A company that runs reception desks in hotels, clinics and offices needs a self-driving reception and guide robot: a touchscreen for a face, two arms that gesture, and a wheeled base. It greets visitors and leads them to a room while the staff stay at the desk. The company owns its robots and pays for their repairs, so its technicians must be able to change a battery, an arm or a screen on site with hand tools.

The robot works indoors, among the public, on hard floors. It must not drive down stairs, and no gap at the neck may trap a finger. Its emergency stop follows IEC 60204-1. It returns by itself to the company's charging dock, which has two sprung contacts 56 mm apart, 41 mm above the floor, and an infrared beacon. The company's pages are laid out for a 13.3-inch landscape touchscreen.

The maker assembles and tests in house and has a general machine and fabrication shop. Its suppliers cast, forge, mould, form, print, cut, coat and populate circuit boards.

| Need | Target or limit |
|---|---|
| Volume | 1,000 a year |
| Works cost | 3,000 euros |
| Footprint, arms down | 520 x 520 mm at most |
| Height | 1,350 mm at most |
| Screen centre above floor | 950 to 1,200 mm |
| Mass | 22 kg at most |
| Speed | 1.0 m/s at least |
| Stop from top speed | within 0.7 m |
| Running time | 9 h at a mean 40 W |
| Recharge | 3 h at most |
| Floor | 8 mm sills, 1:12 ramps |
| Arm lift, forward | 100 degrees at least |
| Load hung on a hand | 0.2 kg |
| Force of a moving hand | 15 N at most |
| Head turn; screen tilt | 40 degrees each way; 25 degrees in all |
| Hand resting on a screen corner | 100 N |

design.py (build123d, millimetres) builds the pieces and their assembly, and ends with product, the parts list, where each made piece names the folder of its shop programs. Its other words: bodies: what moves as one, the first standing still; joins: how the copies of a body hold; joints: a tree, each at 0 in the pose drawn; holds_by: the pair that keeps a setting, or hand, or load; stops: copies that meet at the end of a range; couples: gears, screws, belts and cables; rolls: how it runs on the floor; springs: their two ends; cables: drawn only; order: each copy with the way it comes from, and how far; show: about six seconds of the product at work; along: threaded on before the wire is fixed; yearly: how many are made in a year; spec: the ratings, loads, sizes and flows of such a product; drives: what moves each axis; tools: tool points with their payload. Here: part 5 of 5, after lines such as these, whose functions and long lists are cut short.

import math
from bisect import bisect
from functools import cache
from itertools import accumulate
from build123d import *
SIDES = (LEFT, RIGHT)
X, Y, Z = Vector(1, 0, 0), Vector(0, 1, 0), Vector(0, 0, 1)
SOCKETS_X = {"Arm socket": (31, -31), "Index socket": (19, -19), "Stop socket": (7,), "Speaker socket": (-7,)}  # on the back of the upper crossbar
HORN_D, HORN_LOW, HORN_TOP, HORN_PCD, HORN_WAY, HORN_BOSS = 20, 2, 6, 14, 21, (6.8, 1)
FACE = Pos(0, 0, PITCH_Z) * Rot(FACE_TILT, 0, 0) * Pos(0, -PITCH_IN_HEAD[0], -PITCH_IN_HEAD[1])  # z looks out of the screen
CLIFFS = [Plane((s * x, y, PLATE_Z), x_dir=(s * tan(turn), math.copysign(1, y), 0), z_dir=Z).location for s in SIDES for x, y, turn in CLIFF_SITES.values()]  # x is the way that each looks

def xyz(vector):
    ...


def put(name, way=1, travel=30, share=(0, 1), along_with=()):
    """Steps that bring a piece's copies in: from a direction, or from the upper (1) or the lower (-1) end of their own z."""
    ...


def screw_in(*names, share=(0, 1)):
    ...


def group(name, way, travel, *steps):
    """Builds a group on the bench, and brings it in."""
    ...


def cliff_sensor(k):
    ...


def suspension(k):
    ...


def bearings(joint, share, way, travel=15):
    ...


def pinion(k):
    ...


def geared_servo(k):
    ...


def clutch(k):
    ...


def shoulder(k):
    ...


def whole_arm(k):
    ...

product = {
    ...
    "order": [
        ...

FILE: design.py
        *(step for k, s in enumerate(SIDES) for step in put("Edge guard", X * s, 10, (k, 2))), *(step for k in range(len(CLIFFS)) for step in cliff_sensor(k)), *screw_in("Cliff screw"),
        *screw_in("Spring screw"), *put("Spring nut"), *put("Spring cap", -Z), *put("Wheel spring", -Z),
        *suspension(0), *suspension(1), *put("Pivot pin", -1, 45), *put("Pivot clip", -Z, 20), *put("Hub stator", Z, 100, along_with=("Hub rotor", "Tyre")), *put("Axle clamp", Z), *put("Clamp screw", travel=45),
        *put("Lead clip"), *put("Clip washer"), *screw_in("Clip screw"),
        *group("tray", -Z, 50, *put("Battery tray"), *(step for k in range(1, 7) for step in put("Battery pad", Z, 50, (k, 7)))), *screw_in("Tray screw"), *put("Battery", Z, 60),
        *group("strap", Z, 60, *put("Battery strap"), *put("Battery pad", -Z, 50, (0, 7))), *screw_in("Strap screw"),
        *put("Wheel driver", Z, 50), *put("Navigation computer", Z, 50), *screw_in("Box screw"), *put("Deck post", Z, 90), *screw_in("Post screw"),
        *group("band", -Z, 80, *put("Bottom band"), *group("dock", -Z, 40, *put("Dock block"), *put("Dock receiver", -1), *put("Dock contact"), *put("Contact washer"), *put("Contact nut"),
               *put("Ring terminal"), *put("Terminal nut")), *screw_in("Dock screw")),
        *screw_in("Band screw"), *put("Castor stem", -Z, 70, along_with=("Castor fork", "Castor wheel")), *put("Castor nut"),
        *group("spine", Z, 60, *put("Deck"), *put("Deck nut"), *put("Board standoff", -1), *put("Deck grommet"), *group("foot", Z, 30, *put("Spine foot"), *put("Foot nut")), *screw_in("Foot screw"),
               *put("Spine rail", Z, 70), *put("Rail washer", share=(0, 2)), *screw_in("Rail end screw", "Rail bolt")),
        *screw_in("Deck screw"), *put("Power board"), *put("Control board"), *put("Stop board", Z, 5), *screw_in("Board screw"),
        *group("lidar", Z, 30, *put("Lidar bracket"), *put("Lidar"), *screw_in("Lidar screw")), *screw_in("Lidar bracket screw"),
        *put("Base shell", Z, 820), *screw_in("Base screw"),
        *(step for k in range(2) for step in group(f"crossbar {k + 1}", -Y, 60, *put("Crossbar", share=(k, 2)), *put("Crossbar nut", share=(k, 2)), *put("Crossbar grommet", share=(k, 2)))),
        *put("Rail washer", share=(1, 2)), *screw_in("Crossbar bolt"), *(step for name in SOCKETS_X for step in put(name)),
        *group("bridge", Z, 120, *put("Bridge"), *put("Bridge grommet"), *shoulder(0), *shoulder(1), *geared_servo(2),
               *group("yaw spindle", Z, 40, *put("Yaw housing"), *bearings("Yaw", (1, 2), 1), *put("Yaw shaft", Z, 80), *bearings("Yaw", (0, 2), -1, 35), *put("Yaw stop pin", Z)),
               *screw_in("Housing screw", share=(2, 3)), *put("Yaw spacer", -Z), *put("Yaw key", 1, 10), *put("Yaw wheel", -Z), *put("Yaw circlip")),
        *screw_in("Bridge screw"), *put("Neck sleeve"), *screw_in("Sleeve screw"),
        *group("left upright", Z, 90, *put("Servo upright"), *bearings("Pitch", (0, 2), -1)), *group("right upright", Z, 90, *put("Bearing upright"), *put("Pitch stop nut"), *bearings("Pitch", (1, 2), -1)),
        *screw_in("Yoke screw"), {"put": ["Neck guard-1"], "path": [[0, 0, 15], [0, 9, 0], [0, 0, 105]]},
        {"put": ["Servo case-4", "Servo horn-4"], "path": [[-HORN_TOP - HORN_BOSS[1] - 1, 0, 0], [0, 0, 70]]}, *pinion(3), *put("Pitch sleeve", 1, 35),
        {"group": "face", "steps": [
            *put("Bezel"), *put("Antenna", -1), *put("Face camera", -1), *put("Microphone bar", -1), *screw_in("Sensor screw"), *put("Display", -1),
            *group("display plate", -Plane(FACE).z_dir, 30, *put("Display plate"), *put("Bracket stud", -1), *put("Application standoff", -1), *put("Head standoff", -1), *put("Display pad")),
            *screw_in("Display screw"), *put("Application board"), *screw_in("Application screw"),
            *put("Pitch bracket", -1), *put("Bracket nut")]},
        {"put": ["@face"], "from": xyz(Plane(FACE).z_dir), "travel": 90},
        *group("pitch pin", -X, 100, *put("Pitch pin"), *put("Pitch dowel")), *clutch(2), *screw_in("Pitch stop screw", "Guard screw"), *put("Head shell", -1, 200), *screw_in("Head screw"),
        *whole_arm(0), *whole_arm(1),
        *group("front", -Y, 260, *put("Front shell"), *put("Shell insert"), *put("Bib", -Y, 130), *put("V band", -Y, 150), *screw_in("Front panel screw"), *put("Chest window"), *put("Speaker", Y), *screw_in("Speaker screw"),
               *group("camera", Y, 40, *put("Camera bracket"), *put("Depth camera"), *screw_in("Camera screw")), *screw_in("Camera bracket screw"), *put("Front post")),
        *put("Back post"),
        *group("back", Y, 260, *put("Back shell"), *put("Cape", Y, 120), *screw_in("Cape screw"), *put("Stop body", along_with=("Stop head",)), *put("Stop nut", -1), *put("Stop contacts", -1)),
        *screw_in("Back screw"),
        *group("hatch", Y, 50, *put("Hatch"), *put("Switch body", 1, 45, along_with=("Switch button",)), *put("Switch nut", -1, 40), *put("Charge socket", -1), *put("Socket nut"),
               *put("Release body", along_with=("Release rocker",)), *put("Hatch socket")),
        *screw_in("Hatch screw"),
    ],
    "show": [
        {"move": {"roll": 400}, "seconds": 1.5},
        {"light": True, "seconds": 0.3},
        {"move": {"head": 15, "right shoulder": 100}, "seconds": 1.7},
        {"move": {"right shoulder": 70, "head": -8}, "seconds": 0.6},
        {"move": {"right shoulder": 0, "left shoulder": 70, "neck": 40, "head": 5}, "seconds": 1.3},
        {"move": {"left shoulder": 0, "neck": -20, "head": 0}, "seconds": 1.2},
        {"move": {"neck": 0, "roll": 0}, "seconds": 1.2},
    ],
    "spec": {"size": [460, 460, 1200], "grams": 19000, "volts": 25.2, "watts": 40, "run_hours": 9},
}
